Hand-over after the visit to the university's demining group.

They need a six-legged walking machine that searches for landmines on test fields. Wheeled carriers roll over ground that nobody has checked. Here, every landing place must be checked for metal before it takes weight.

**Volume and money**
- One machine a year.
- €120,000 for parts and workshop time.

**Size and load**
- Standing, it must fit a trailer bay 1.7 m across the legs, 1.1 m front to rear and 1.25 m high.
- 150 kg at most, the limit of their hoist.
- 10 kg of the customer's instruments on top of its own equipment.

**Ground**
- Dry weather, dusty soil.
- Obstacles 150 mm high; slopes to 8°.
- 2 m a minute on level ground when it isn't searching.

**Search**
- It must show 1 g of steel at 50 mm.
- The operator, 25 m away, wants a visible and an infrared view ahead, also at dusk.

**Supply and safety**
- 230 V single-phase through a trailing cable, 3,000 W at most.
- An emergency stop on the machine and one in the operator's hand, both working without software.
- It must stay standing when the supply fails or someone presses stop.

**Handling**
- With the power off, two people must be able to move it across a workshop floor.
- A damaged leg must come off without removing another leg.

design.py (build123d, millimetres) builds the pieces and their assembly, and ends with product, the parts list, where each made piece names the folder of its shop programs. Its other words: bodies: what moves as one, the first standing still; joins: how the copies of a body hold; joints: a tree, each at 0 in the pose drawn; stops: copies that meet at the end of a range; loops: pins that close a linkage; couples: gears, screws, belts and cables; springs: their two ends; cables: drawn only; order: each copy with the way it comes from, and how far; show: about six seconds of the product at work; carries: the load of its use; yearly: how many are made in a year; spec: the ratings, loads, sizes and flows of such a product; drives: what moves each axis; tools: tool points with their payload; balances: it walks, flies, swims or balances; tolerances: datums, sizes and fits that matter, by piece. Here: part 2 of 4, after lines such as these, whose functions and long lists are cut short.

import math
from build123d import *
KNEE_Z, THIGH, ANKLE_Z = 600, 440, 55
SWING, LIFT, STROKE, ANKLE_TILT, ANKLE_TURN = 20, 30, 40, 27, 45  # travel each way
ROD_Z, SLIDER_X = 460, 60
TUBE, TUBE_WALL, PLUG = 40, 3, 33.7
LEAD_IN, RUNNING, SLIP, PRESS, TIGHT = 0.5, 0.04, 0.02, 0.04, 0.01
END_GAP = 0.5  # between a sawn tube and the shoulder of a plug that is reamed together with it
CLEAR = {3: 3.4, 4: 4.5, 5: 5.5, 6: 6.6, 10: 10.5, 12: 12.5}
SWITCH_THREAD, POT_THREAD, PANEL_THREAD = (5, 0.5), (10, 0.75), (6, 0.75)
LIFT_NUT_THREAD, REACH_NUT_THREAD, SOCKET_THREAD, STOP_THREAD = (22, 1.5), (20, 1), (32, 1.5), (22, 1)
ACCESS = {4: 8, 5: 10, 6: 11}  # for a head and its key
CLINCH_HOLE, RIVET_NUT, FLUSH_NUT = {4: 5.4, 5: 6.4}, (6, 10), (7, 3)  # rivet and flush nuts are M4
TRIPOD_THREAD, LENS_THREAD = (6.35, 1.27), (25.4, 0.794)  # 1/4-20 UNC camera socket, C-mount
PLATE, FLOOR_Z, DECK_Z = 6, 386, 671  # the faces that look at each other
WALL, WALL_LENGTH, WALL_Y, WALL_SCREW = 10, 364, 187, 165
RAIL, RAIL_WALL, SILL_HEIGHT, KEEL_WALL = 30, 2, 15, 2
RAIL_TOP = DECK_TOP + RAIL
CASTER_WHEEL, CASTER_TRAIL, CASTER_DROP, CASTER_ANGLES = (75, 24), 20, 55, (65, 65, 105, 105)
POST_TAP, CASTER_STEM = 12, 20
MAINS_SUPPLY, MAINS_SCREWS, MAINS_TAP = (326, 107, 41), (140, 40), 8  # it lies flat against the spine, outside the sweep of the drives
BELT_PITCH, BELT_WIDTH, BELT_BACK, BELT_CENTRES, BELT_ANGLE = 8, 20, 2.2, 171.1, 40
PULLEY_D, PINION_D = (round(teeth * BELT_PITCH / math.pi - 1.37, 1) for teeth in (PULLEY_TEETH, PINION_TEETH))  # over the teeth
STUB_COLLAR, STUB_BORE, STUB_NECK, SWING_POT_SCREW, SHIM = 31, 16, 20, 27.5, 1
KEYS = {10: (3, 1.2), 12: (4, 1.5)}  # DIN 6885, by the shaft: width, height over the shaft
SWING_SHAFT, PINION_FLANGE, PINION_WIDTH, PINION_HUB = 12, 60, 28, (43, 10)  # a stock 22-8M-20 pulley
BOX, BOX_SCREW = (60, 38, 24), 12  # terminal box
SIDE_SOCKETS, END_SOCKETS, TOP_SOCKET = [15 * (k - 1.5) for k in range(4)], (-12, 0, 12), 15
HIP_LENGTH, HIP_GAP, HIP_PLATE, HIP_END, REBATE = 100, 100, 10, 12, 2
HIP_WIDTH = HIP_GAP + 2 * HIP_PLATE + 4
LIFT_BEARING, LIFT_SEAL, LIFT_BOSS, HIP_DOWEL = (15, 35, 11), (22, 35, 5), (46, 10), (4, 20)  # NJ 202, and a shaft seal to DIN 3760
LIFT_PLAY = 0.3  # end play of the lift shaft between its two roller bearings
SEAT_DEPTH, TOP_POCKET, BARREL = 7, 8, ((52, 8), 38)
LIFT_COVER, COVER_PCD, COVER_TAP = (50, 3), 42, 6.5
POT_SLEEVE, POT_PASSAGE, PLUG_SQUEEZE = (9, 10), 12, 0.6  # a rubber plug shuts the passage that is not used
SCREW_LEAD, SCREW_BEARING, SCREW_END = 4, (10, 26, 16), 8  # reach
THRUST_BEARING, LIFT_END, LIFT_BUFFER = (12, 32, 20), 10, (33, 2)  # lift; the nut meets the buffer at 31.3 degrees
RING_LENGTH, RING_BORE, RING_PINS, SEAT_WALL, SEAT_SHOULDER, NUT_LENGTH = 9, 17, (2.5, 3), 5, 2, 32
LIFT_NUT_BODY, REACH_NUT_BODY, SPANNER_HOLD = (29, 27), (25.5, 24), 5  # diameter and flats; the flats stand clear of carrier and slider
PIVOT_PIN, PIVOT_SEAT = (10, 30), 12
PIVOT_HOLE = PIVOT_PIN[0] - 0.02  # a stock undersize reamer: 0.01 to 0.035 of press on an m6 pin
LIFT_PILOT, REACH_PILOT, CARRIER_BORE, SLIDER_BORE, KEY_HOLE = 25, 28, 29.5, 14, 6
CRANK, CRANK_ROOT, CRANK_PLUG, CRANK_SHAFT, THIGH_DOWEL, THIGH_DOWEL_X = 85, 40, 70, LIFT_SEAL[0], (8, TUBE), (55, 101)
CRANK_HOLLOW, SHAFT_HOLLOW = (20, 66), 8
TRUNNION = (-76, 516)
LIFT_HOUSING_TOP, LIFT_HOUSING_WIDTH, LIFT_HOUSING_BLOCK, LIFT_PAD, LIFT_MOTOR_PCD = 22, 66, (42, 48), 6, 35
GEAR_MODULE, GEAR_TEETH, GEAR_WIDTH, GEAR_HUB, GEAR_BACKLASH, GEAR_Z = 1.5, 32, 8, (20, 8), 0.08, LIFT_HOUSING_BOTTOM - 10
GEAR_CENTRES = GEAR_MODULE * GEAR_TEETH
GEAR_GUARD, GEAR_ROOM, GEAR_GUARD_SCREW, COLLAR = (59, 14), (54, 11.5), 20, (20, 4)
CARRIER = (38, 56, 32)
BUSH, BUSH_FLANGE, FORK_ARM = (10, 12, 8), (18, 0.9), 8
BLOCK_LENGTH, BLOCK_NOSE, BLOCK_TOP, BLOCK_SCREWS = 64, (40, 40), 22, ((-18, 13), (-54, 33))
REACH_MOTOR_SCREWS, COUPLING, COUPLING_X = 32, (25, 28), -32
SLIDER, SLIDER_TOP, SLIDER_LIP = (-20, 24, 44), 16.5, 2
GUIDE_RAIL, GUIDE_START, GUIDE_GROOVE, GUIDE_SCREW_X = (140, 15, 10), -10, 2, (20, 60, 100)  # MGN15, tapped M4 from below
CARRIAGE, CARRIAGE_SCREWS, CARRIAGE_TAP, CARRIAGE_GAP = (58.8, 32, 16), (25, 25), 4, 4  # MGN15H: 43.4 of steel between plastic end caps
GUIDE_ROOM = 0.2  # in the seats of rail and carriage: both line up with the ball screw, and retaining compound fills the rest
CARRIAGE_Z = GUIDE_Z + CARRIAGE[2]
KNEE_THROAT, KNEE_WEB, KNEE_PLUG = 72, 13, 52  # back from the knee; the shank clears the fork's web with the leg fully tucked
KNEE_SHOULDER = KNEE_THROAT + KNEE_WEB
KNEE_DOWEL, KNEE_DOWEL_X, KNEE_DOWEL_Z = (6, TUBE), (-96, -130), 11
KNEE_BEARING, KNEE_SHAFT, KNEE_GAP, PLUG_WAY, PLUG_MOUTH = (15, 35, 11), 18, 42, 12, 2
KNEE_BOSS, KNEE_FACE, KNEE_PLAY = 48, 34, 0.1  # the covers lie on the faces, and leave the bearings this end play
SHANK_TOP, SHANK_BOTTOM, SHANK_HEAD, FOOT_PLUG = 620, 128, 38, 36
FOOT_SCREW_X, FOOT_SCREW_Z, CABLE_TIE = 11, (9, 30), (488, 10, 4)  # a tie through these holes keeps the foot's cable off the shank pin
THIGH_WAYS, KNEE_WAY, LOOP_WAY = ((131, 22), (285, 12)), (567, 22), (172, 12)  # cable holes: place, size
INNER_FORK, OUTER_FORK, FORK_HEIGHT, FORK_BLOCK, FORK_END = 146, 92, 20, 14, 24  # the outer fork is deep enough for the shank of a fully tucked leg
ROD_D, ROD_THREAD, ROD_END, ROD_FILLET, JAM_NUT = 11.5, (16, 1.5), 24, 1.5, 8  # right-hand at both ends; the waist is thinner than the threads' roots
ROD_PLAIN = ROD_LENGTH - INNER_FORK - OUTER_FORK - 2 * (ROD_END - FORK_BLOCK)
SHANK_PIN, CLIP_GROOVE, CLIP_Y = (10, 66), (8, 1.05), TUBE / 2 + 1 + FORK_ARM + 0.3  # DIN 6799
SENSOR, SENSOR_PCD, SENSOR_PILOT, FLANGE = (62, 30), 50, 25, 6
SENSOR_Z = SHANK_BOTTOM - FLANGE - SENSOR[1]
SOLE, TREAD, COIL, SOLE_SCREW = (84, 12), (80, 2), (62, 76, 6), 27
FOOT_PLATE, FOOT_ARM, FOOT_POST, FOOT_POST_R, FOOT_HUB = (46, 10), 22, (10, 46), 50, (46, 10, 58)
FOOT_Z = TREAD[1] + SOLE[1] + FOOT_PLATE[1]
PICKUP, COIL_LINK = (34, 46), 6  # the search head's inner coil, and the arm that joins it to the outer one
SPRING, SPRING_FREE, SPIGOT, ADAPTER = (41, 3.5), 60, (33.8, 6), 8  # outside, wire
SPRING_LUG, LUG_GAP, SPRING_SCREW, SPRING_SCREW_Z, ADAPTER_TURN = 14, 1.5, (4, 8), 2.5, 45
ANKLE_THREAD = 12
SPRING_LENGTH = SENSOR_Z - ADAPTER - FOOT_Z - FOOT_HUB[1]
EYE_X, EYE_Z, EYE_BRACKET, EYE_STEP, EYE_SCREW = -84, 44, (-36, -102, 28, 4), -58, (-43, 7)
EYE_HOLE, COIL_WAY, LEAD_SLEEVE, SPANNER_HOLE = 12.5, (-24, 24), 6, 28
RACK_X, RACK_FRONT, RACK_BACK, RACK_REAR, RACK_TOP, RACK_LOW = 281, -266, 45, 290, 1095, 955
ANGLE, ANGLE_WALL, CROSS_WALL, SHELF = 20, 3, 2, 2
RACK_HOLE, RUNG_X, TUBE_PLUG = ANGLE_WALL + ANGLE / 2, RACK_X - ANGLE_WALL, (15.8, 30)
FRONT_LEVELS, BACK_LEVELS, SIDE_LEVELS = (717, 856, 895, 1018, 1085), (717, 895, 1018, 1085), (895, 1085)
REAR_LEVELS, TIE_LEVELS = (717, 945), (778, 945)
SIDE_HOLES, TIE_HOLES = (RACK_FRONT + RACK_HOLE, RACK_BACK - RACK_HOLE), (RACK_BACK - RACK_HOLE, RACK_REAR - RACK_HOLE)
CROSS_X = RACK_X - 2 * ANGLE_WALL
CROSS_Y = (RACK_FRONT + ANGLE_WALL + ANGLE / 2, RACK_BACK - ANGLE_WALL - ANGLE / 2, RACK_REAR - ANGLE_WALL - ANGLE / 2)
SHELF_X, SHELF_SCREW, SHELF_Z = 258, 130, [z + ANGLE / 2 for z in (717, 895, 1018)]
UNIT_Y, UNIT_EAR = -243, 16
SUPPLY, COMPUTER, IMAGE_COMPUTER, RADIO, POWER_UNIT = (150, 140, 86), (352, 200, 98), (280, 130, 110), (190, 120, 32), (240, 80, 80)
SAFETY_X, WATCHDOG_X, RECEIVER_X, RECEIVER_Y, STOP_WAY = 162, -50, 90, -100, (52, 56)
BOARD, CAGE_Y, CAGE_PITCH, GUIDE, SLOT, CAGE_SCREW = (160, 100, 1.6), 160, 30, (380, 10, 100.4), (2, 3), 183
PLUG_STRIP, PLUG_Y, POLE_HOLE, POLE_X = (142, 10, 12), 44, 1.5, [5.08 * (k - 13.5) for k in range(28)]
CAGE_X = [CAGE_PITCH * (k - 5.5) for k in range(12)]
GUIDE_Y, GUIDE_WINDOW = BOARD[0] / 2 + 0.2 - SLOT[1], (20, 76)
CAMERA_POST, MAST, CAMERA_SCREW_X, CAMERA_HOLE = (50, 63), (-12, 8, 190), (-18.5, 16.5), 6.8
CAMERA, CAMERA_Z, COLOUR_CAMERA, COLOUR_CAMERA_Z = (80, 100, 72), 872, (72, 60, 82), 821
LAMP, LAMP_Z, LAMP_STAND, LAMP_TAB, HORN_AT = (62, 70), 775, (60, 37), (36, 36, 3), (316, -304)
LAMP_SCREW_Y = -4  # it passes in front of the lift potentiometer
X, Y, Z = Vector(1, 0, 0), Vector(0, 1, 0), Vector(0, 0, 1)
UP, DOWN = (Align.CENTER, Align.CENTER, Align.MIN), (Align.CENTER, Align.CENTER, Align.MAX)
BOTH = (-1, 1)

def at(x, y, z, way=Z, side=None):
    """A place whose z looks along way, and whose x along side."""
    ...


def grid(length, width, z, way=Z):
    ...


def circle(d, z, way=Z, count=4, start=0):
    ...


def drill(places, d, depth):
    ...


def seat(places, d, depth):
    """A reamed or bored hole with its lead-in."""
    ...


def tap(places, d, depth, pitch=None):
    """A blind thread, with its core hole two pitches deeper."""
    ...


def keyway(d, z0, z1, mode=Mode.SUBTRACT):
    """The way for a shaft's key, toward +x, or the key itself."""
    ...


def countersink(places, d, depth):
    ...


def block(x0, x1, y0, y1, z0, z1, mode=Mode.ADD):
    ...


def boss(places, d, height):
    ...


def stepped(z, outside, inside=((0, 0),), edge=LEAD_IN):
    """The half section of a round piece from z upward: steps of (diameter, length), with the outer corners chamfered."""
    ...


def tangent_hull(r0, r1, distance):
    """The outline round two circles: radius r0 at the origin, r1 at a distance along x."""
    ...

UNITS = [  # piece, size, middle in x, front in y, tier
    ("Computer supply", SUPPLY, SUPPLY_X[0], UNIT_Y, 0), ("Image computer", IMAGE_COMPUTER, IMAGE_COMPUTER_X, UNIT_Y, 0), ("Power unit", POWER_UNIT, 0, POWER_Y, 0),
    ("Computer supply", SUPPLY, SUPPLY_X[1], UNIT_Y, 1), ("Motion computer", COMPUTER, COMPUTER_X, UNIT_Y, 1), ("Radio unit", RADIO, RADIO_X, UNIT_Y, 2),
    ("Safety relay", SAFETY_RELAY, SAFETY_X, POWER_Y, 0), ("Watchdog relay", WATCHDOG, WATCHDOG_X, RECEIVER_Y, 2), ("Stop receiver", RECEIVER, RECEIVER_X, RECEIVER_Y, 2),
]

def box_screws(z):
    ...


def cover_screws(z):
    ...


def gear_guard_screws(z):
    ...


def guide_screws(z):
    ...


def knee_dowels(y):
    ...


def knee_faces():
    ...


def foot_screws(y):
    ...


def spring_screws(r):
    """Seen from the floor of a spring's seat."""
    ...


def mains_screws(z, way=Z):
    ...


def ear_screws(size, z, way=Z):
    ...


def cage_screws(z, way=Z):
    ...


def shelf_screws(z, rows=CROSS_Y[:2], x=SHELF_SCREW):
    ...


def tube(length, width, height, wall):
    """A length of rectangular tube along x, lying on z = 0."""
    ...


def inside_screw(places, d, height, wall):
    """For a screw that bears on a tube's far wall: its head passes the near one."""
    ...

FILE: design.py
def make_lift_gear():
    pitch = GEAR_MODULE * GEAR_TEETH / 2
    base, root, tip = pitch * math.cos(math.radians(20)), pitch - 1.25 * GEAR_MODULE, pitch + GEAR_MODULE
    involute = lambda r: math.sqrt(r * r / base**2 - 1) - math.acos(base / r)
    half = lambda r: (math.pi * GEAR_MODULE / 2 - GEAR_BACKLASH) / (2 * pitch) + involute(pitch) - involute(max(r, base))
    flank = lambda r, s, k=0: (r * math.cos(a := s * half(r) + k * math.tau / GEAR_TEETH), r * math.sin(a))
    with BuildPart() as part:
        with BuildSketch():
            with BuildLine():
                for k in range(GEAR_TEETH):
                    for s in BOTH:
                        ThreePointArc(flank(root, s, k), flank(pitch, s, k), flank(tip, s, k))
                    RadiusArc(flank(tip, 1, k), flank(tip, -1, k), tip)
                    RadiusArc(flank(root, -1, k + 1), flank(root, 1, k), root)
            make_face()
        extrude(amount=GEAR_WIDTH)
        boss([at(0, 0, 0, -Z)], *GEAR_HUB)
        fillet(part.edges().filter_by(GeomType.CIRCLE).filter_by(lambda e: abs(e.radius - GEAR_HUB[0] / 2) < 0.01).sort_by(Axis.Z)[-1], 0.8)
        seat([at(0, 0, GEAR_WIDTH)], LIFT_END, GEAR_WIDTH + GEAR_HUB[1])
        keyway(LIFT_END, -GEAR_HUB[1], GEAR_WIDTH)
        drill([at(GEAR_HUB[0] / 2, 0, -GEAR_HUB[1] / 2, X)], 4, GEAR_HUB[0] / 2)
    return part.part


def make_gear_guard():  # z = 0 lies on the lift housing
    d, height = GEAR_GUARD
    gears = [at(0, 0, 0), at(-GEAR_CENTRES, 0, 0)]
    with BuildPart() as part:
        with BuildSketch():
            with Locations((-GEAR_CENTRES / 2, 0)):
                SlotCenterToCenter(GEAR_CENTRES, d)
        extrude(amount=-height)
        drill(gears, *GEAR_ROOM)
        drill(gears, GEAR_HUB[0] + 4, height)
        drill(gear_guard_screws(-height), CLEAR[4], height)
    return part.part


def make_screw_collar():  # it keeps the nut on its ball screw
    with BuildPart() as part:
        revolve(stepped(0, [COLLAR]))
        countersink([at(0, 0, COLLAR[1])], 5, COLLAR[1])
    return part.part


def make_nut_carrier():
    length, width, height = CARRIER
    with BuildPart() as part:
        with BuildSketch(Plane.XY.offset(height / 2)):
            RectangleRounded(length, width, 8)
        extrude(amount=SPANNER_HOLD - height)
        seat([at(0, 0, SPANNER_HOLD - height / 2, -Z)], CARRIER_BORE, NUT_LENGTH - 10 - SPANNER_HOLD)
        drill([at(0, 0, height / 2)], LIFT_NUT_THREAD[0], height)
        drill([at(0, width / 2, 0, Y)], PIVOT_HOLE, width)
    return part.part


def make_slider():  # the origin lies on the rod's pivot
    back, front, width = SLIDER
    bottom, channel = CARRIAGE_Z - ROD_Z, (CARRIAGE[1] + GUIDE_ROOM) / 2
    with BuildPart() as part:
        block(back, front, -width / 2, width / 2, bottom - SLIDER_LIP, SLIDER_TOP)
        block(back, front, -channel, channel, bottom - SLIDER_LIP, bottom, Mode.SUBTRACT)  # its lips pass the rod's yaw to the carriage
        chamfer(part.edges().filter_by(Axis.X).group_by(Axis.Z)[-1], 4)
        drill([at(front, 0, 0, X)], SLIDER_BORE, front - back)
        tap([at(front, 0, 0, X)], REACH_NUT_THREAD[0], 11.5, REACH_NUT_THREAD[1])
        drill([at(0, width / 2, 0, Y)], PIVOT_HOLE, width)
        drill(grid(*CARRIAGE_SCREWS, SLIDER_TOP), CLEAR[3], SLIDER_TOP - bottom)
    return part.part


# ======================================================================== thigh, shank and rod


def make_crank():
    gap, half = CARRIER[1] / 2 + 1, TUBE / 2
    with BuildPart() as part:
        extrude(Plane.XZ * Rot(0, 0, 180) * tangent_hull(half, 13, CRANK), gap + FORK_ARM, both=True)
        block(0, CRANK_ROOT, -half, half, -half, half)
        with BuildSketch():
            with Locations((-CRANK, 0)):
                RectangleRounded(2 * (CRANK - 36), 2 * gap, 9)
            with GridLocations(0, 4 * TUBE + TUBE, 1, 2):
                with Locations((2 * TUBE - 20, 0)):
                    RectangleRounded(4 * TUBE, 4 * TUBE, 9)
        extrude(amount=TUBE, both=True, mode=Mode.SUBTRACT)
        block(CRANK_ROOT, CRANK_ROOT + CRANK_PLUG, -PLUG / 2, PLUG / 2, -PLUG / 2, PLUG / 2)
        chamfer(part.faces().sort_by(Axis.X)[-1].edges().filter_by(Axis.Z), 1)
        seat([at(0, half, 0, Y)], CRANK_SHAFT, TUBE)
        drill([at(-CRANK, gap + FORK_ARM, 0, Y)], BUSH[1], 2 * (gap + FORK_ARM))
        drill([at(0, 0, -half, -Z)], 6, half)
        drill([at(CRANK_ROOT + CRANK_PLUG, 0, 0, X)], *CRANK_HOLLOW)
        with Locations(at(CRANK_ROOT + CRANK_PLUG - CRANK_HOLLOW[1], 0, 0, X)):  # the drill's point
            Cone(0, CRANK_HOLLOW[0] / 2, 0.3 * CRANK_HOLLOW[0], align=DOWN, mode=Mode.SUBTRACT)
        drill([at(x, PLUG / 2, 0, Y) for x in THIGH_DOWEL_X], THIGH_DOWEL[0], PLUG)
    return part.part


def joint_shaft(d, length, bearing):
    """A shaft with a journal at each end, a flat for its set screw and a hole for the potentiometer's sleeve."""
    revolve(stepped(-length / 2 - bearing[2], [(bearing[0], bearing[2]), (d - SLIP, length), (bearing[0], bearing[2])]))
    block(d / 2 - 1, d, -d, d, -5, 5, Mode.SUBTRACT)
    drill([at(0, 0, length / 2 + bearing[2])], POT_SLEEVE[0], POT_SLEEVE[1] + 1)


def make_lift_shaft():
    with BuildPart() as part:
        joint_shaft(CRANK_SHAFT, HIP_GAP + 2 * (SEAT_DEPTH - LIFT_BEARING[2]) - LIFT_PLAY, LIFT_BEARING)
        Cylinder(SHAFT_HOLLOW / 2, HIP_WIDTH, mode=Mode.SUBTRACT)
    return part.part


def make_knee_shaft():
    with BuildPart() as part:
        joint_shaft(KNEE_SHAFT, KNEE_GAP, KNEE_BEARING)
    return part.part


def leg_tube(x0, x1):
    inside = TUBE / 2 - TUBE_WALL
    block(x0, x1, -TUBE / 2, TUBE / 2, -TUBE / 2, TUBE / 2)
    block(x0, x1, -inside, inside, -inside, inside, Mode.SUBTRACT)


def make_thigh():  # the origin lies on the lift axis; the dowel holes are drilled and reamed together with crank and knee fork
    with BuildPart() as part:
        leg_tube(CRANK_ROOT + END_GAP, THIGH - KNEE_SHOULDER - END_GAP)
        drill([at(x, TUBE / 2, 0, Y) for x in THIGH_DOWEL_X], THIGH_DOWEL[0], TUBE)
        drill([Pos(THIGH, 0) * hole for hole in knee_dowels(TUBE / 2)], KNEE_DOWEL[0], TUBE)
        for x, d in THIGH_WAYS:
            drill([at(x, 0, -TUBE / 2, -Z)], d, TUBE_WALL)
    return part.part


def make_knee_fork():  # the origin lies on the knee axis; both bearing seats are one bore
    with BuildPart() as part:
        extrude(Plane.XZ * Rot(0, 0, 180) * tangent_hull(KNEE_BOSS / 2, TUBE / 2, KNEE_SHOULDER), KNEE_GAP / 2 + FORK_ARM, both=True)
        block(-KNEE_SHOULDER - TUBE, -KNEE_SHOULDER, -TUBE, TUBE, -TUBE, TUBE, Mode.SUBTRACT)
        boss([at(0, -KNEE_FACE, 0, Y)], KNEE_BOSS, 2 * KNEE_FACE)
        with BuildSketch():
            RectangleRounded(2 * KNEE_THROAT, KNEE_GAP, 7)
        extrude(amount=TUBE, both=True, mode=Mode.SUBTRACT)
        block(-KNEE_SHOULDER - KNEE_PLUG, -KNEE_SHOULDER, -PLUG / 2, PLUG / 2, -PLUG / 2, PLUG / 2)
        chamfer(part.faces().sort_by(Axis.X)[0].edges().filter_by(Axis.Z), 1)
        seat(knee_faces(), KNEE_BEARING[1], KNEE_FACE)
        tap([face * hole for face in knee_faces() for hole in cover_screws(0)], 3, COVER_TAP)
        with Locations(at(-KNEE_THROAT, 0, 0, X)):  # the foot's cable slides here
            CounterSinkHole(PLUG_WAY / 2, PLUG_WAY / 2 + PLUG_MOUTH, KNEE_WEB + KNEE_PLUG, 90)
        drill(knee_dowels(PLUG / 2), KNEE_DOWEL[0], PLUG)
    return part.part


KNEE_SPIGOT = KNEE_FACE - KNEE_GAP / 2 - KNEE_BEARING[2] - KNEE_PLAY / 2


def knee_lid():
    """Its spigot keeps a knee bearing's outer ring in the fork; z = 0 lies on the fork."""
    revolve(stepped(-KNEE_SPIGOT, [(KNEE_BEARING[1] - 0.1, KNEE_SPIGOT), (KNEE_BOSS, LIFT_COVER[1])], edge=0))
    drill([at(0, 0, -KNEE_SPIGOT, -Z)], KNEE_BEARING[1] - 5, KNEE_SPIGOT)
    drill(cover_screws(LIFT_COVER[1]), CLEAR[3], LIFT_COVER[1])


def make_knee_cap():
    with BuildPart() as part:
        knee_lid()
    return part.part


def make_knee_cover():  # it carries the potentiometer
    with BuildPart() as part:
        knee_lid()
        drill([at(0, 0, LIFT_COVER[1])], POT_THREAD[0], LIFT_COVER[1])
    return part.part


def make_shank():  # x runs down from the knee axis, and -z looks at the body; the knee shaft's hole is reamed together with the head
    with BuildPart() as part:
        leg_tube(KNEE_Z - SHANK_TOP + END_GAP, KNEE_Z - SHANK_BOTTOM)
        for z, d in ((KNEE_Z, KNEE_SHAFT), (ROD_Z, BUSH[0])):
            drill([at(KNEE_Z - z, TUBE / 2, 0, Y)], d, TUBE)
        drill([at(KNEE_Z - SHANK_BOTTOM, 0, 0, -X, Z) * hole for hole in foot_screws(TUBE / 2)], CLEAR[4], TUBE)
        drill([at(KNEE_Z - CABLE_TIE[0], TUBE / 2, s * CABLE_TIE[1], Y) for s in BOTH], CABLE_TIE[2], TUBE)
        for z, d in (KNEE_WAY, LOOP_WAY):
            drill([at(KNEE_Z - z, 0, -TUBE / 2, -Z)], d, TUBE_WALL)
    return part.part


def make_shank_head():  # the origin lies on the knee axis
    top = SHANK_TOP - KNEE_Z
    with BuildPart() as part:
        with BuildSketch(Plane.XY.offset(top)):
            RectangleRounded(PLUG, PLUG, 2)
        extrude(amount=-SHANK_HEAD)
        chamfer(part.edges().group_by(Axis.Z)[0], LEAD_IN)
        block(-TUBE / 2, TUBE / 2, -TUBE / 2, TUBE / 2, top, top + TUBE_WALL)
        drill([at(0, PLUG / 2, 0, Y)], KNEE_SHAFT, PLUG)
        drill([at(0, 0, top + TUBE_WALL)], 6, top + TUBE_WALL)
    return part.part


def fork(length, gap):
    """A clevis along x from its eyes to a tapped block."""
    with BuildSketch(Plane.XZ) as side:
        Circle(FORK_HEIGHT / 2)
        Rectangle(length, FORK_HEIGHT, align=(Align.MIN, Align.CENTER))
        with Locations((length, 0)):  # higher round the rod's thread
            Rectangle(FORK_BLOCK, FORK_END, align=(Align.MAX, Align.CENTER))
    with BuildSketch() as plan:
        RectangleRounded(2 * length, gap + 2 * FORK_ARM, 12)
        RectangleRounded(2 * (length - FORK_BLOCK), gap, 7, mode=Mode.SUBTRACT)
    extrude(side.sketch, gap, both=True)
    extrude(plan.sketch, FORK_HEIGHT, both=True, mode=Mode.INTERSECT)
    drill([at(0, gap, 0, Y)], BUSH[1], 2 * gap)
    drill([at(length, 0, 0, X)], ROD_THREAD[0], FORK_BLOCK)


def make_inner_fork():
    with BuildPart() as part:
        fork(INNER_FORK, SLIDER[2] + 2)
    return part.part


def make_outer_fork():
    with BuildPart() as part:
        fork(OUTER_FORK, TUBE + 2)
    return part.part


def make_rod():  # heat-treated; its waist gives way to the leg's sideways flexing and spares the threads
    end = (ROD_THREAD[0], ROD_END)
    with BuildPart() as part:
        revolve(stepped(-ROD_PLAIN / 2 - ROD_END, [end, (ROD_D, ROD_PLAIN), end]))
        fillet(part.edges().filter_by(GeomType.CIRCLE).filter_by(lambda e: abs(e.radius - ROD_D / 2) < 0.01), ROD_FILLET)
    return part.part


def make_shank_pin():
    d, length = SHANK_PIN[0] + TIGHT, SHANK_PIN[1]
    with BuildPart() as part:
        revolve(stepped(-length / 2, [(d, length)]))
        for start in (CLIP_Y, -CLIP_Y - CLIP_GROOVE[1]):
            revolve(stepped(start, [(2 * d, CLIP_GROOVE[1])], [(CLIP_GROOVE[0], 0)], edge=0), mode=Mode.SUBTRACT)
    return part.part


# ======================================================================== foot


def make_shank_foot():  # z = 0 is the tube's end; the flange is that of the force sensor
    with BuildPart() as part:
        with BuildSketch():
            RectangleRounded(PLUG, PLUG, 2)
        extrude(amount=FOOT_PLUG)
        chamfer(part.edges().group_by(Axis.Z)[-1], LEAD_IN)
        revolve(stepped(-FLANGE - 2, [(SENSOR_PILOT - 3 * SLIP, 2), (SENSOR[0], FLANGE)], edge=0))
        drill(circle(SENSOR_PCD, 0), CLEAR[5], FLANGE)
        drill(foot_screws(PLUG / 2), 4, PLUG)
    return part.part


def spring_seat(floor):
    """Cuts a spigot and two lugs out of an end face. Set screws in the lugs squeeze the spring's end coil against the spigot"""
    with BuildSketch(Plane(floor)) as room:
        with GridLocations(0, SPRING_LUG + SENSOR[0], 1, 2):
            Rectangle(SENSOR[0], SENSOR[0])
        Circle(SPRING[0] / 2 + LUG_GAP)
        Circle(SPIGOT[0] / 2, mode=Mode.SUBTRACT)
    extrude(room.sketch, SPIGOT[1], mode=Mode.SUBTRACT)
    drill([floor * hole for hole in spring_screws(SENSOR[0] / 2)], SPRING_SCREW[0], (SENSOR[0] - SPRING[0]) / 2)


def make_ankle_adapter():  # z = 0 lies on the force sensor
    with BuildPart() as part:
        revolve(stepped(-ADAPTER - SPIGOT[1], [(SENSOR[0], ADAPTER + SPIGOT[1]), (SENSOR_PILOT - 3 * SLIP, 2)]))
        spring_seat(at(0, 0, -ADAPTER, -Z))
        drill([at(0, 0, 2)], ANKLE_THREAD, ADAPTER + SPIGOT[1] + 2)
        drill(circle(SENSOR_PCD, 0, start=ADAPTER_TURN), CLEAR[5], ADAPTER)
    return part.part


def make_ankle_spring():
    with BuildPart() as part:
        revolve(stepped(0, [(SPRING[0], SPRING_LENGTH)], [(SPRING[0] - 2 * SPRING[1], 0)], edge=0))
    return part.part


def make_foot_hub():
    width, floor, length = FOOT_HUB
    with BuildPart() as part:
        with BuildSketch():
            SlotOverall(length, width)
        extrude(amount=floor + SPIGOT[1])
        spring_seat(at(0, 0, floor))
        seat([at(0, 0, floor + SPIGOT[1])], CLEAR[ANKLE_THREAD], floor + SPIGOT[1])
    return part.part


def foot_posts(z, way=Z):
    return circle(2 * FOOT_POST_R, z, way, start=-90)[:3]


def eye_screws(z):
    return [at(EYE_SCREW[0], s * EYE_SCREW[1], z) for s in BOTH]


def sole_screws(z):
    return circle(2 * SOLE_SCREW, z, count=2, start=90)


def make_foot_plate():  # an open cross: no ring of metal closes over the search coil
    d, thickness = FOOT_PLATE
    with BuildPart() as part:
        with BuildSketch() as plan:
            Circle(d / 2)
            for angle in (0, 90):
                SlotCenterToCenter(2 * FOOT_POST_R, FOOT_ARM, rotation=angle)
            with Locations((EYE_SCREW[0], 0)):
                RectangleRounded(24, EYE_BRACKET[2], 4)
        extrude(amount=-thickness)
        drill([at(0, 0, 0)], CLEAR[ANKLE_THREAD], thickness)
        drill(foot_posts(0), CLEAR[5], thickness)
        drill(eye_screws(0), 4, thickness)
        drill(sole_screws(0), CLEAR[4], thickness)
    return part.part


def make_foot_post():
    with BuildPart() as part:
        revolve(stepped(0, [FOOT_POST]))
        tap([at(0, 0, 0, -Z)], 5, POST_TAP)
    return part.part


def head_outline(play=0):
    """The plan of the search head: two rings, and an arm between them under the lead."""
    with BuildSketch() as plan:
        for inner, outer in (COIL[:2], PICKUP):
            Circle((outer + play) / 2)
            Circle((inner - play) / 2, mode=Mode.SUBTRACT)
        with Locations(Vector(COIL_WAY).normalized() * (COIL[0] + PICKUP[1]) / 4):
            Rectangle((COIL[1] - PICKUP[1]) / 2, COIL_LINK + play, rotation=math.degrees(math.atan2(COIL_WAY[1], COIL_WAY[0])))
    return plan.sketch


def make_sole():  # the search head lies underneath
    height = COIL[2]
    with BuildPart() as part:
        revolve(stepped(0, [SOLE]))
        extrude(head_outline(0.4), height, mode=Mode.SUBTRACT)
        drill(sole_screws(SOLE[1]), 4, SOLE[1])
        drill([at(*COIL_WAY, SOLE[1])], LEAD_SLEEVE, SOLE[1] - height)
        drill([at(0, 0, SOLE[1])], SPANNER_HOLE, SOLE[1])
    return part.part


def make_tread():
    with BuildPart() as part:
        Cylinder(TREAD[0] / 2, TREAD[1], align=UP)
        drill([at(0, 0, TREAD[1])], SPANNER_HOLE, TREAD[1])  # for the ankle's nut
    return part.part


def make_eye_bracket():
    start, end, width, sheet = EYE_BRACKET
    rise = EYE_Z - FOOT_Z
    with BuildPart() as part:
        with BuildSketch(Plane.XZ) as side:
            Polygon((start, 0), (start, sheet), (EYE_STEP, sheet), (EYE_STEP, rise + sheet), (end, rise + sheet), (end, rise), (EYE_STEP - sheet, rise), (EYE_STEP - sheet, 0), align=None)
            for corner, r in (((EYE_STEP, sheet), sheet), ((EYE_STEP - sheet, rise), sheet), ((EYE_STEP, rise + sheet), 2 * sheet), ((EYE_STEP - sheet, 0), 2 * sheet)):
                fillet(side.vertices().sort_by_distance(corner)[0], r)
        extrude(amount=width / 2, both=True)
        drill(eye_screws(sheet), CLEAR[4], sheet)
        drill([at(EYE_X, 0, rise + sheet)], EYE_HOLE, sheet)
    return part.part


# ======================================================================== rack


def rack_post(top, levels):
    """An angle with its heel on the z axis, drilled alike in both legs."""
    block(0, ANGLE, 0, ANGLE_WALL, 0, top - RAIL_TOP)
    block(0, ANGLE_WALL, 0, ANGLE, 0, top - RAIL_TOP)
    drill([hole for z in levels for hole in (at(RACK_HOLE, 0, z - RAIL_TOP, -Y), at(0, RACK_HOLE, z - RAIL_TOP, -X))], CLEAR[4], ANGLE_WALL)


def make_front_post():
    with BuildPart() as part:
        rack_post(RACK_TOP, FRONT_LEVELS)
    return part.part


def make_back_post():
    with BuildPart() as part:
        rack_post(RACK_TOP, BACK_LEVELS + TIE_LEVELS)
    return part.part


def make_low_post():
    with BuildPart() as part:
        rack_post(RACK_LOW, {*REAR_LEVELS, *TIE_LEVELS})
    return part.part


def rivet_nuts(half, shelf, base):
    """Where a rack tube has nuts: on top if it bears a shelf, and for the posts at its ends unless it has plugs."""
    return [at(s * (half + 2 * ANGLE_WALL - RACK_HOLE), -ANGLE / 2, ANGLE / 2, -Y) for s in BOTH if base] + [at(s * SHELF_SCREW, 0, ANGLE) for s in BOTH if shelf]


def cross_tube(half, shelf=False, base=False):
    tube(2 * half, ANGLE, ANGLE, CROSS_WALL)
    if shelf:
        drill(rivet_nuts(half, shelf, base), RIVET_NUT[0], CROSS_WALL)
    if base:
        inside_screw([at(s * WALL_SCREW, 0, ANGLE) for s in BOTH], 4, ANGLE, CROSS_WALL)


def make_cross_tube():
    with BuildPart() as part:
        cross_tube(RUNG_X)
    return part.part


def make_shelf_tube():
    with BuildPart() as part:
        cross_tube(RUNG_X, shelf=True)
    return part.part


def make_base_tube():
    with BuildPart() as part:
        cross_tube(CROSS_X, shelf=True, base=True)
    return part.part


def make_rear_tube():
    with BuildPart() as part:
        cross_tube(RACK_X, shelf=True, base=True)
    return part.part


def make_tube_plug():  # a screw draws the tube's end square onto its post: 20 N m a joint against sway
    side, length = TUBE_PLUG
    with BuildPart() as part:
        with BuildSketch():
            RectangleRounded(side, side, 1)
        extrude(amount=-length)
        chamfer(part.edges().group_by(Axis.Z)[0], LEAD_IN)
        tap([at(0, 0, 0)], 4, 16)
    return part.part


def bar_nuts(holes):
    return [at(0, y, 0, -X) for y in holes]


def flat_bar(front, back, holes, d):
    block(0, ANGLE_WALL, front, back, -ANGLE / 2, ANGLE / 2)
    drill(bar_nuts(holes), d, ANGLE_WALL)


def make_side_bar():
    with BuildPart() as part:
        flat_bar(RACK_FRONT, RACK_BACK, SIDE_HOLES, CLEAR[4])
    return part.part


def make_tie_bar():
    with BuildPart() as part:
        flat_bar(RACK_BACK - ANGLE, RACK_REAR - ANGLE_WALL, TIE_HOLES, FLUSH_NUT[0])
    return part.part


def unit_screws(tiers, z, way=Z):
    return [Pos(x, y) * hole for _, size, x, y, tier in UNITS if tier in tiers for hole in ear_screws(size, z, way)]


def make_shelf():
    front, back = CROSS_Y[0] - ANGLE / 2, CROSS_Y[1] + ANGLE / 2
    with BuildPart() as part:
        with BuildSketch():
            with Locations((0, (front + back) / 2)):
                RectangleRounded(2 * SHELF_X, back - front, 4)
            with Locations((-180, -190), (10, -190), (170, -190), (-170, -40), (0, -5), (170, -5)):  # vents and cable ways
                RectangleRounded(110, 50, 12, mode=Mode.SUBTRACT)
        extrude(amount=SHELF)
        drill(shelf_screws(SHELF), CLEAR[4], SHELF)
        drill(unit_screws((1, 2), SHELF), CLINCH_HOLE[4], SHELF)
    return part.part


def make_bottom_shelf():
    front, back = CROSS_Y[0] - ANGLE / 2, CROSS_Y[2] + ANGLE / 2
    with BuildPart() as part:
        with BuildSketch() as plan:
            with Locations((0, front)):
                Rectangle(2 * SHELF_X, 180, align=(Align.CENTER, Align.MIN))
                Rectangle(GUIDE[0] + 20, back - front, align=(Align.CENTER, Align.MIN))
            fillet(plan.vertices(), 4)
            with Locations((-140, -190), (85, -190), (0, -45)):  # vents and cable ways
                RectangleRounded(120, 50, 12, mode=Mode.SUBTRACT)
            with Locations((-90, CAGE_Y), (90, CAGE_Y)):
                RectangleRounded(160, 110, 12, mode=Mode.SUBTRACT)
            with Locations(STOP_WAY):
                SlotOverall(40, 20, mode=Mode.SUBTRACT)
        extrude(amount=SHELF)
        drill(shelf_screws(SHELF, CROSS_Y) + cage_screws(SHELF), CLEAR[4], SHELF)
        drill(shelf_screws(SHELF, CROSS_Y, WALL_SCREW), ACCESS[5], SHELF)  # over the six screws by which the whole rack lifts off
        drill(unit_screws((0,), SHELF), CLINCH_HOLE[4], SHELF)
    return part.part


def make_card_guide():  # the slots lie in y = 0
    length, wall, height = GUIDE
    with BuildPart() as part:
        block(-length / 2, length / 2, 0, wall, 0, height)
        with Locations(*[(x, SLOT[1] / 2, 0) for x in CAGE_X]):
            Box(*SLOT, height, align=UP, mode=Mode.SUBTRACT)
        with BuildSketch(Plane.XZ):  # air passes between the cards
            with Locations(*[(x + CAGE_PITCH / 2, height / 2) for x in CAGE_X[:-1]]):
                RectangleRounded(*GUIDE_WINDOW, 7)
        extrude(amount=-wall, mode=Mode.SUBTRACT)
        tap([at(s * CAGE_SCREW, wall / 2, z, way) for s in BOTH for z, way in ((0, -Z), (height, Z))], 4, 10)
    return part.part


def make_card_keeper():
    with BuildPart() as part:
        with BuildSketch():
            RectangleRounded(GUIDE[0], GUIDE[1], 2)
        extrude(amount=SHELF)
        drill([at(s * CAGE_SCREW, 0, SHELF) for s in BOTH], CLEAR[4], SHELF)
    return part.part


def make_driver_board():  # Eurocard, IEC 60297
    with BuildPart() as part:
        Box(*BOARD, align=UP)
        drill([at(x, PLUG_Y, BOARD[2]) for x in POLE_X], POLE_HOLE, BOARD[2])
    return part.part


def make_detector_board():  # Eurocard, IEC 60297
    with BuildPart() as part:
        Box(*BOARD, align=UP)
        drill([at(x, PLUG_Y, BOARD[2]) for x in POLE_X], POLE_HOLE, BOARD[2])
    return part.part


def make_camera_post():
    (width, foot), (left, right, height) = CAMERA_POST, MAST
    with BuildPart() as part:
        with BuildSketch(Plane.XZ):
            Rectangle(width, foot, align=(Align.CENTER, Align.MIN))
            with Locations((left, 0)):
                Rectangle(right - left, height, align=Align.MIN)
        extrude(amount=RAIL / 2, both=True)
        drill([at(x, 0, foot) for x in CAMERA_SCREW_X], CLEAR[5], foot)
        drill([at(right, 0, z - RAIL_TOP, X) for z in (CAMERA_Z + 6, COLOUR_CAMERA_Z - 6)], CAMERA_HOLE, right - left)
    return part.part


def make_lamp_stand():
    with BuildPart() as part:
        Box(LAMP_STAND[0], RAIL, LAMP_STAND[1], align=UP)
        drill([at(0, LAMP_SCREW_Y, LAMP_STAND[1])], CLEAR[6], LAMP_STAND[1])
        drill([at(s * 17, -RAIL / 2, LAMP_STAND[1] / 2, -Y) for s in BOTH], 20, RAIL)  # to save weight
    return part.part


def make_lamp_tab():  # it keeps the stand square to the beam; the origin lies at its screw
    width, height, sheet = LAMP_TAB
    with BuildPart() as part:
        with BuildSketch():
            with Locations((0, (height - RAIL) / 2)):
                RectangleRounded(width, height, 2)
        extrude(amount=sheet)
        drill([at(0, 0, sheet)], CLEAR[4], sheet)
    return part.part

# ======================================================================== bought parts, by their catalogue sizes

CAP_HEADS = {3: (5.5, 2.5), 4: (7, 3), 5: (8.5, 4), 6: (10, 5), TRIPOD_THREAD[0]: (9.5, 4.8)}  # head, key
NUTS = {  # thread, across flats, height, and the height of a nylon insert
    "Locknut": (10, 14, 5), "Thrust nut": (THRUST_BEARING[0], 17, 5), "Ankle nut": (ANKLE_THREAD, 18, 6), "Jam nut": (ROD_THREAD[0], 24, JAM_NUT), "Eye nut": (12, 18, 6), "Switch nut": (SWITCH_THREAD[0], 8, 2.5),
    "Potentiometer nut": (POT_THREAD[0], 14, 2.5), "Socket nut": (SOCKET_THREAD[0], 41, 5), "Toggle nut": (PANEL_THREAD[0], 8, 1.6),
    "Earth nut": (5, 8, 4.7), "Caster nut": (10, 16, 8.4, 3), "Level nut": (6, 10, 5.2, 1.8),
}
SWING_DRIVE = ((52, 95), (30, 68), (28, 19), (30, 18))  # gearhead, motor, brake, encoder
LIFT_DRIVE = ((42, 46), (40, 71), (32, 21), (32, 12))
REACH_DRIVE = ((32, 38), (35, 71), (28, 19), (28, 12))
LIFT_SCREW, REACH_SCREW = (16, 134), (12, 155)  # over the bearing pair
BALL_JOINT, BALL_NECK, BALL_COLLAR, BALL_SHANK = (22, 30, 7), 12, (17, 6), 33  # ball, socket, its lip over the centre


def make_round(z, outside, inside=((0, 0),), edge=0.3):
    with BuildPart() as part:
        revolve(stepped(z, outside, inside, edge))
    return part.part


def hexagon(flats, z0, z1, mode=Mode.ADD):
    with BuildSketch(Plane.XY.offset(z0)) as section:
        RegularPolygon(flats / 2, 6, major_radius=False)
    extrude(section.sketch, z1 - z0, mode=mode)


def make_cap_screw(d, length):
    head, key = CAP_HEADS[d]
    with BuildPart() as part:
        revolve(stepped(-length, [(d, length), (head, d)], edge=0))
        hexagon(key, 0.45 * d, d, Mode.SUBTRACT)
    return part.part


def make_button_screw(d, length):
    with BuildPart() as part:
        Cone(0.95 * d, 0.5 * d, 0.55 * d, align=UP)
        Cylinder(d / 2, length, align=DOWN)
        hexagon(0.62 * d, 0.2 * d, d, Mode.SUBTRACT)
    return part.part


def make_countersunk_screw(d, length):
    with BuildPart() as part:
        Cone(d / 2, 1.12 * d, 0.62 * d, align=DOWN)
        Cylinder(d / 2, length, align=DOWN)
    return part.part


def make_set_screw(d, length):
    with BuildPart() as part:
        Cylinder(d / 2, length, align=DOWN)
        hexagon(d / 2, -d / 2, 0, Mode.SUBTRACT)
    return part.part


def make_nut(d, flats, height, insert=0):
    with BuildPart() as part:
        hexagon(flats, 0, height)
        if insert:
            boss([at(0, 0, height)], 0.94 * flats, insert)
        drill([at(0, 0, height + insert)], d, height + insert)
    return part.part


def make_flange_screw():  # ISO 7380-2
    with BuildPart() as part:
        add(make_button_screw(5, 16))
        Cylinder(5.9, 1, align=UP)
    return part.part


def make_clinch_nut(d, body):
    return make_round(-0.9, [(CLINCH_HOLE[d], 0.9), (body, 2)], [(d, 0)], 0)


def make_clip():  # DIN 6799
    with BuildPart() as part:
        with BuildSketch():
            Circle(8)
            Circle(CLIP_GROOVE[0] / 2, mode=Mode.SUBTRACT)
            Rectangle(10, 6.5, align=(Align.MIN, Align.CENTER), mode=Mode.SUBTRACT)
        extrude(amount=1)
    return part.part


def make_grommet(hole):
    return make_round(-TUBE_WALL - 1.5, [(hole + 1.2, 1.5), (hole, TUBE_WALL), (hole + 4, 1.5)], [(hole - 4, 0)])


def make_inner_ring(bearing):
    bore, outside, width = bearing
    return make_round(0, [(round(bore + 0.32 * (outside - bore), 1), width)], [(bore, 0)], 0)


def make_outer_ring(bearing):
    bore, outside, width = bearing
    return make_round(0, [(outside, width)], [(round(bore + 0.32 * (outside - bore) + 0.6, 1), 0)], 0)


def make_gearhead(size, pilot, shaft, pcd=0, screw=0):
    """z = 0 is the mounting face, and the shaft points to -z."""
    with BuildPart() as part:
        revolve(stepped(-3, [(pilot - 2 * SLIP, 3), size], [(shaft + RUNNING, 11), (0, 0)]))
        if pcd:
            drill(circle(pcd, 0, -Z, start=45), screw, 10)
        else:
            block(-20, 20, -20, 20, 0, 5)
            drill(grid(REACH_MOTOR_SCREWS, REACH_MOTOR_SCREWS, 5), CLEAR[4], 5)
            drill([at(0, 0, 8)], shaft + RUNNING, 8)
    return part.part


def make_drive_stage(drive, k):
    """Motor, brake or encoder, stacked behind the gearhead."""
    return make_round(sum(length for _, length in drive[:k]), [drive[k]], edge=1)


def make_output_shaft(d, length, key=None):
    """The key starts so far from the end, and is so long."""
    with BuildPart() as part:
        revolve(stepped(-length, [(d, length + 8)], edge=0.3))
        if key:
            keyway(d, key[0] - length, sum(key) - length, Mode.ADD)
    return part.part


PINION_SCREW = at(PINION_HUB[0] / 2, 0, PINION_WIDTH + PINION_HUB[1] / 2, X)


def make_swing_pinion():  # teeth not drawn
    rim = (PINION_WIDTH - BELT_WIDTH) / 2 - 1
    with BuildPart() as part:
        revolve(stepped(0, [(PINION_FLANGE, rim), (PINION_D, PINION_WIDTH - 2 * rim), (PINION_FLANGE, rim), PINION_HUB], [(SWING_SHAFT, 0)], 0.3))
        keyway(SWING_SHAFT, 0, PINION_WIDTH + PINION_HUB[1])
        drill([PINION_SCREW], 6, PINION_HUB[0] / 2)
    return part.part


def make_belt():  # teeth not drawn
    with BuildPart() as part:
        extrude(tangent_hull(PULLEY_D / 2 + BELT_BACK, PINION_D / 2 + BELT_BACK, BELT_CENTRES), BELT_WIDTH)
        extrude(tangent_hull(PULLEY_D / 2, PINION_D / 2, BELT_CENTRES), BELT_WIDTH, mode=Mode.SUBTRACT)
    return part.part


def make_ball_screw(size, bearing, end):  # z = 0 is the shoulder on the bearing pair
    journal, tip = bearing[2] + 6, -bearing[2] - 23
    with BuildPart() as part:
        revolve(stepped(tip, [(end, -tip - journal), (bearing[0], journal), size], edge=0.3))
        if end in KEYS:
            keyway(end, tip + 1, tip + 15, Mode.ADD)
        tap([at(0, 0, size[1])], 5, 10)
    return part.part


def make_ball_nut(size, body, thread):  # the threaded nose points to +z
    (d, flats), end = body, 10 - NUT_LENGTH
    with BuildPart() as part:
        revolve(stepped(end, [(d, -end), (thread[0], 10)], [(size[0] + RUNNING, 0)], 0.3))
        for s in BOTH:
            block(-d, d, s * flats / 2, s * d, end, end + SPANNER_HOLD, Mode.SUBTRACT)
    return part.part


def make_coupling():
    d, length = COUPLING
    with BuildPart() as part:
        revolve(stepped(0, [(d, 10), (d - 2, length - 20), (d, 10)], [(SCREW_END, 0)]))
        drill([at(8, d / 2, z, Y) for z in (5, length - 5)], 5.5, 7)
    return part.part


def make_guide_rail():
    length, width, height = GUIDE_RAIL
    with BuildPart() as part:
        block(GUIDE_START, GUIDE_START + length, -width / 2, width / 2, 0, height)
        for s in BOTH:
            block(-length, length, s * (width / 2 - 1), s * width, height - 3.5, height - 1.5, Mode.SUBTRACT)
        drill(guide_screws(0), 4, height)
    return part.part


def make_guide_carriage():
    length, width, height = CARRIAGE
    slot, top = GUIDE_RAIL[1] / 2 + SLIP, GUIDE_RAIL[2]
    with BuildPart() as part:
        block(-length / 2, length / 2, -width / 2, width / 2, CARRIAGE_GAP, height)
        block(-length, length, -slot, slot, 0, top + SLIP, Mode.SUBTRACT)
        for s in BOTH:
            block(-length / 2, length / 2, s * (slot - 0.9), s * slot, top - 3.5 + SLIP, top - 1.5 - SLIP)
        drill(grid(*CARRIAGE_SCREWS, height), 3, CARRIAGE_TAP)
    return part.part


def make_search_coil():
    with BuildPart() as part:
        extrude(head_outline(), COIL[2])
    return part.part


def make_swing_pot():
    with BuildPart() as part:
        revolve(stepped(0, [(46, 14)], [(26 + RUNNING, 1), (30, 12), (26 + RUNNING, 0)], 0.3))
        for s in BOTH:
            block(s * 20, s * 31, -5, 5, 0, 3)
        drill([at(s * SWING_POT_SCREW, 0, 3) for s in BOTH], CLEAR[3], 3)
    return part.part


def make_terminal_box():
    with BuildPart() as part:
        with BuildSketch():
            RectangleRounded(*BOX[:2], 4)
        extrude(amount=BOX[2])
        counter = box_screws(BOX[2])
        drill(counter, CLEAR[4], BOX[2])
        drill(counter, 8, 4)
        sockets = [at(x, s * BOX[1] / 2, BOX[2] / 2, s * Y) for s in BOTH for x in SIDE_SOCKETS] + [at(s * BOX[0] / 2, y, BOX[2] / 2, s * X) for s in BOTH for y in END_SOCKETS]
        with BuildSketch(*[Plane(place) for place in sockets + [at(s * TOP_SOCKET, 0, BOX[2]) for s in BOTH]]):  # each with its key
            Circle(5)
            Circle(3.8, mode=Mode.SUBTRACT)
            Rectangle(1.5, 6, align=(Align.CENTER, Align.MIN), mode=Mode.SUBTRACT)
        extrude(amount=-4, mode=Mode.SUBTRACT)
    return part.part


def make_force_sensor():
    d, height = SENSOR
    with BuildPart() as part:
        revolve(stepped(0, [(d - 2, 3), (d, height - 6), (d - 2, 3)], [(SENSOR_PILOT, 3), (0, height - 6), (SENSOR_PILOT, 0)]))
        boss([at(4 - d / 2, 0, height / 2, -X)], 16, 10)
        drill(circle(SENSOR_PCD, 0, -Z) + circle(SENSOR_PCD, height), 5, 12)
    return part.part


def make_ball_stud():  # the origin lies at the ball's centre
    neck = SENSOR_Z - ADAPTER - SPIGOT[1] - BALL_COLLAR[1] - ANKLE_Z
    with BuildPart() as part:
        Sphere(BALL_JOINT[0] / 2)
        revolve(stepped(0, [(BALL_NECK, neck + BALL_COLLAR[1]), (ANKLE_THREAD, 14)], edge=0))
        hexagon(BALL_COLLAR[0], neck, neck + BALL_COLLAR[1])
    return part.part


def make_ball_socket():
    ball, d, lip = BALL_JOINT
    foot = FOOT_Z + FOOT_HUB[1] + SPIGOT[1] - ANKLE_Z
    with BuildPart() as part:
        revolve(stepped(foot - BALL_SHANK, [(ANKLE_THREAD, BALL_SHANK), (d, lip - foot)]))
        hexagon(5, foot - BALL_SHANK, foot - BALL_SHANK + 6, Mode.SUBTRACT)  # a key holds it here while its nut is turned
        Sphere(ball / 2 + SLIP, mode=Mode.SUBTRACT)
        mouth = lambda z: BALL_NECK / 2 / math.cos(math.radians(ANKLE_TILT)) + z * math.tan(math.radians(ANKLE_TILT))
        Cone(mouth(0), mouth(ball), ball, align=UP, mode=Mode.SUBTRACT)
    return part.part


def make_caster_fork():
    gap = CASTER_WHEEL[1] / 2 + 0.5
    with BuildPart() as part:
        slope, reach = math.degrees(math.atan2(CASTER_DROP - 12, CASTER_TRAIL)), math.hypot(CASTER_DROP - 12, CASTER_TRAIL)
        extrude(Plane.XZ * Pos(0, -12) * Rot(0, 0, -slope) * tangent_hull(20, 9, reach), gap + 2.5, both=True)
        block(-60, 60, -30, 30, -8, 20, Mode.SUBTRACT)
        block(-60, 60, -gap, gap, -80, -11, Mode.SUBTRACT)
        revolve(stepped(-11, [(44, 8)], [(30 + RUNNING, 0)], 1))
        revolve(stepped(-11, [(31, 2)], edge=0))
        revolve(stepped(-5, [(31, 2)], [(20 + RUNNING, 0)], 0))
        drill([at(0, 0, -5)], 30 + RUNNING, 4)
        boss([at(CASTER_TRAIL, -gap - 5, -CASTER_DROP, Y)], 8, 2 * gap + 10)
    return part.part


def make_caster_wheel():
    d, width = CASTER_WHEEL
    with BuildPart() as part:
        Cylinder(d / 2, width)
        fillet(part.edges().filter_by(GeomType.CIRCLE), 5)
        for s in BOTH:
            revolve(stepped(s * (width / 2 - 2) - 2, [(d - 20, 4)], [(20, 0)], 0), mode=Mode.SUBTRACT)
        drill([at(0, 0, width)], 8 + RUNNING, 2 * width)
    return part.part


def cased(size):
    """A case with its front in y = 0, and an ear for two screws behind."""
    width, depth, height = size
    block(-width / 2, width / 2, 0, depth, 0, height)
    block(-width / 2, width / 2, depth, depth + UNIT_EAR, 0, 2)
    drill(ear_screws(size, 2), CLEAR[4], 2)


def make_computer_supply():  # ATX size, for 24 V; its fan faces forward
    fan = at(46 - SUPPLY[0] / 2, 0, SUPPLY[2] / 2, -Y)
    with BuildPart() as part:
        cased(SUPPLY)
        with BuildSketch(Plane(fan)):
            for k, r in enumerate((39, 31, 28, 21, 18, 12)):
                Circle(r, mode=Mode.SUBTRACT if k % 2 else Mode.ADD)
            for angle in (45, 135):
                Rectangle(80, 5, rotation=angle, mode=Mode.SUBTRACT)
        extrude(amount=-12, mode=Mode.SUBTRACT)
        for z in (26, 60):
            block(20, 66, 0, 12, z - 12, z + 12, Mode.SUBTRACT)  # recesses beside the fan
    return part.part


def make_mains_supply():  # it lies on z = 0; the fans blow in at one end and the air leaves by the other
    length, width, height = MAINS_SUPPLY
    with BuildPart() as part:
        Box(length, width, height, align=UP)
        drill(mains_screws(0, -Z), 4, MAINS_TAP)
        drill([at(i * length / 2, j * width / 4, height / 2, i * X) for i in BOTH for j in BOTH], height - 5, 3)
    return part.part


def make_motion_computer():  # the card brackets and their sockets face forward
    width, _, height = COMPUTER
    with BuildPart() as part:
        cased(COMPUTER)
        block(2 - width / 2, 56 - width / 2, 0, 30, 4, height - 12, Mode.SUBTRACT)
        with Locations(*[(68 - width / 2 + 20.3 * k, 0, height / 2) for k in range(14)]):
            Box(3, 6, height - 6, mode=Mode.SUBTRACT)
        with Locations(*[(78 - width / 2 + 20.3 * k, 0, height / 2 + 8 * (k % 2)) for k in (0, 1, 3, 7, 8, 9, 10, 11, 12)]):
            Box(9, 12, 48)
    return part.part


def make_image_computer():
    width, _, height = IMAGE_COMPUTER
    with BuildPart() as part:
        cased(IMAGE_COMPUTER)
        with Locations(*[(20 - width / 2 + 12 * k, 0, 40) for k in range(9)]):
            Box(5, 8, 56, mode=Mode.SUBTRACT)
        with Locations(*[(10 + 34 * k, 0, height - 22) for k in range(4)]):
            Box(26, 10, 12)
    return part.part


def make_plain_unit(size):
    with BuildPart() as part:
        cased(size)
    return part.part


LENS_AT = at(-CAMERA[0] / 2, -20, -6, -Y)


def make_camera():  # the socket lies at the origin, in the right side; the lens looks to -y
    width, length, height = CAMERA
    with BuildPart() as part:
        block(-width, 0, -20, length - 20, -6 - height / 2, height / 2 - 6)
        fillet(part.edges().filter_by(Axis.Y), 14)
        drill([at(0, 0, 0, X)], TRIPOD_THREAD[0], 9)
        drill([LENS_AT], LENS_THREAD[0], 6)
    return part.part


def make_camera_lens():
    with BuildPart() as part:
        revolve(stepped(0, [(64, 18)], [(0, 12), (50, 0)], 1.5))
        Cylinder(LENS_THREAD[0] / 2, 4, align=DOWN)
        revolve(stepped(12, [(36, 4)], edge=1.5))
    return part.part


def make_colour_camera():  # the socket lies at the origin, in the left side
    width, length, height = COLOUR_CAMERA
    with BuildPart() as part:
        block(0, width, -RAIL / 2, length - RAIL / 2, 6 - height / 2, height / 2 + 6)
        fillet(part.edges(), 4)
        drill([at(0, 0, 0, -X)], TRIPOD_THREAD[0], 9)
        drill([at(width / 2, -RAIL / 2, 6, -Y)], 8, 2)  # pinhole lens
    return part.part


def make_lamp():  # the axis is y, and the foot lies at the origin
    d, length = LAMP
    rise = LAMP_Z - RAIL_TOP - LAMP_STAND[1]
    with BuildPart() as part:
        boss([at(0, -10, rise, Y)], d, 22)
        boss([at(0, -10, rise, Y)], d - 14, length)
        block(-12, 12, -10, 12, 0, 10)
        block(2 - d / 2, d / 2 - 2, 26, 46, rise - 16, rise + 16)  # the yoke in which it tilts, with its screws
        boss([at(s * (d / 2 - 2), 36, rise, s * X) for s in BOTH], 10, 4)
        drill([at(0, LAMP_SCREW_Y, 0, -Z)], 6, 14)
    return part.part


def make_horn():
    with BuildPart() as part:
        revolve(stepped(-PLATE, [(6, PLATE), (16, 76)]))
        boss([at(0, -14, 101, Y)], 56, 36)
        drill([at(0, -14, 101, -Y)], 46, 3)
        drill([at(0, -14, 101, -Y)], 12, 12)
    return part.part


def make_toggle():  # z = 0 is the panel's face
    with BuildPart() as part:
        revolve(stepped(-3, [(PANEL_THREAD[0], 8), (3, 10)], edge=0.3))
        block(-6.5, 6.5, -4, 4, -13, -3)
        block(-5, 5, -0.4, 0.4, -18, -13)
    return part.part


def make_plug_strip():
    length, depth, height = PLUG_STRIP
    with BuildPart() as part:
        Box(length, depth, height, align=UP)
        drill([at(x, depth / 2, height / 2, Y) for x in POLE_X], 3, 2)
    return part.part


# ======================================================================== where each copy lies, what it moves with, and when it is put in

PLACES, BODIES = {}, {"body": []}
JOINS, JOINTS, LOOPS, COUPLES, STOPS, SPRINGS, DRIVES, TOOLS, CABLES = ([] for _ in range(9))
DARK, GREY = "black rubber", "grey plastic"


def listed(vector):
    return [round(v, 4) for v in vector]


class Bench:
    """Pieces that are put together in one frame, in the order of the calls."""

    def __init__(self, name, frame=Location(), body="body"):
        self.name, self.frame, self.body, self.steps = name, frame, body, []

    def point(self, x, y, z):
        return listed((self.frame * Pos(x, y, z)).position)

    def way(self, direction, place=Location()):
        return listed((self.frame * place * Pos(direction)).position - (self.frame * place).position)

    def step(self, copies, way, travel):
        self.steps.append({"put": copies, "from": way, "travel": travel} if self.steps else {"put": copies})

    def copy(self, piece, place, body=None):
        PLACES.setdefault(piece, []).append(self.frame * place)
        BODIES.setdefault(body or self.body, []).append(name := f"{piece}-{len(PLACES[piece])}")
        return name

    def put(self, piece, place, way=None, travel=60, body=None, **join):
        """One copy, from way or else along its own z; press=, glue= and the like name the copy that it is joined to."""
        self.step([name := self.copy(piece, place, body)], self.way(way) if way else self.way(Z, place), travel)
        JOINS.extend([name, other, kind] for kind, other in join.items())
        return name

    def several(self, piece, places, travel=60, body=None):
        """Copies that each come along their own z, as screws do."""
        ways = {}
        for place in places:
            ways.setdefault(tuple(self.way(Z, place)), []).append(self.copy(piece, place, body))
        for way, copies in ways.items():
            self.step(copies, list(way), travel)
        return [name for copies in ways.values() for name in copies]

    def screws(self, kind, d, length, places, body=None):
        return self.several(f"{kind} M{d}x{length}", places, length + 25, body)

    def unit(self, parts, way, travel=60):
        """The parts of a bought unit: (piece, place, body)."""
        self.step(copies := [self.copy(*part) for part in parts], self.way(way), travel)
        return copies

    def bearing(self, kind, place, inner, outer, way):
        return self.unit([(f"{kind} outer ring", place, outer), (f"{kind} inner ring", place, inner)], way, 40)

    def bushes(self, holder, places, travel=12):
        JOINS.extend([bush, holder, "press"] for bush in self.several("Bush", places, travel))

    def pivots(self, holder, x, y, z, body):
        """Two pins, pressed through their bushes into the faces at y of what rocks between them."""
        JOINS.extend([pin, holder, "press"] for pin in self.several("Pivot pin", across(x, y - PIVOT_SEAT, z), 35, body))

    def mount(self, other, way, travel):
        self.steps += [{"group": other.name, "steps": other.steps}]
        self.steps += [{"put": ["@" + other.name], "from": self.way(way), "travel": travel}]

    def joint(self, name, kind, on, moves, place, axis, **more):
        JOINTS.append({"name": name, "type": kind, "on": on, "moves": moves, "at": self.point(*place), "axis": self.way(axis), **more})
        return name


def across(x, y, z, inward=False):
    """Two places that lie opposite each other across the leg, and look outward or inward."""
    return [at(x, s * y, z, (-s if inward else s) * Y) for s in BOTH]


def drive_unit(bench, kind, place, rotor, way, turn=0):
    """A gearmotor with its brake and encoder; gives its fixed and its turning part."""
    copies = bench.unit([(f"{kind} {stage}", place, None) for stage in ("gearhead", "motor", "brake", "encoder")] + [(f"{kind} output", place * Rot(0, 0, turn), rotor)], way, 80)
    return copies[0], copies[-1]


def screw_support(bench, kind, bearing, ring, face, rotor, way):
    """Bearing pair and threaded ring; face lies on the seat's mouth."""
    bench.bearing(kind, face * Pos(0, 0, -RING_LENGTH - bearing[2]), rotor, None, way)
    return bench.put(ring, face)


def screw_collar(bench, end, rotor):
    collar = bench.put("Screw collar", end, body=rotor)
    bench.screws("Countersunk screw", 5, 12, [end * Pos(0, 0, COLLAR[1])], rotor)
    return collar


def limit_switches(bench, places):
    """Each is screwed in onto a feeler gauge on its target, and locked; places are the face and the depth of the wall behind it."""
    bench.several("Limit switch", [face for face, _ in places], 30)
    bench.several("Switch nut", [face * Pos(0, 0, depth) for face, depth in places], 25)


def reach_drive(leg, frame):
    """The ball screw that moves the rod's pivot, with its motor in line."""
    bench, rotor, slider = Bench(f"{leg} reach drive", frame, f"{leg} hip"), f"{leg} reach screw", f"{leg} slider"
    face = at(0, 0, ROD_Z, X)
    drive_block = bench.put("Drive block", Pos(0, 0, ROD_Z))
    bench.bushes(drive_block, across(TRUNNION[0], LIFT_HOUSING_WIDTH / 2 + 1, TRUNNION[1], inward=True))
    screw_support(bench, "Screw bearing", SCREW_BEARING, "Bearing ring", face, rotor, X)
    spindle = Bench(f"{leg} reach spindle", frame, slider)
    screw, nut = spindle.unit([("Reach screw", face * Pos(0, 0, -RING_LENGTH), rotor), ("Reach nut", at(SLIDER_X + SLIDER[1], 0, ROD_Z, -X), None)], X)
    carrier = spindle.put("Slider", Pos(SLIDER_X, 0, ROD_Z), -X, 150)
    collar = screw_collar(spindle, face * Pos(0, 0, REACH_SCREW[1] - RING_LENGTH), rotor)
    bench.mount(spindle, X, 60)
    bench.put("Locknut", face * at(0, 0, -RING_LENGTH - SCREW_BEARING[2], -Z), body=rotor)
    coupling = bench.put("Coupling", at(COUPLING_X, 0, ROD_Z, -X, Y), body=rotor, clamp=screw)
    seat_face = at(-BLOCK_LENGTH, 0, ROD_Z, -X)
    motor, output = drive_unit(bench, "Reach", seat_face, rotor, -X)
    bench.screws("Screw", 4, 12, [seat_face * hole for hole in grid(REACH_MOTOR_SCREWS, REACH_MOTOR_SCREWS, 5)])
    JOINS.append([coupling, output, "clamp"])
    # The controller keeps the shank within 15 degrees of upright: 36 each way with the thigh level, 22 inward at full lift.
    reach = bench.joint(f"{leg} reach", "slide", bench.body, slider, (SLIDER_X, 0, ROD_Z), X, range=[-STROKE, STROKE])
    bench.joint(rotor, "hinge", bench.body, rotor, (0, 0, ROD_Z), X)
    COUPLES.append({"follows": rotor, "drive": reach, "ratio": -360 / SCREW_LEAD, "between": [screw, nut], "unit": True})
    STOPS.extend([{"joint": reach, "at": -STROKE, "between": [carrier, drive_block]}, {"joint": reach, "at": STROKE, "between": [nut, collar]}])
    DRIVES.append({"joint": reach, "by": [motor, output], "rated": 2000, "peak": 2500, "speed": 30, "brake": True})
    return bench, carrier


LIFT_NUT = math.hypot(CRANK + TRUNNION[0], KNEE_Z - TRUNNION[1])
LIFT_FRAME = Pos(TRUNNION[0], 0, TRUNNION[1]) * Rot(0, -math.degrees(math.asin((CRANK + TRUNNION[0]) / LIFT_NUT)), 0)
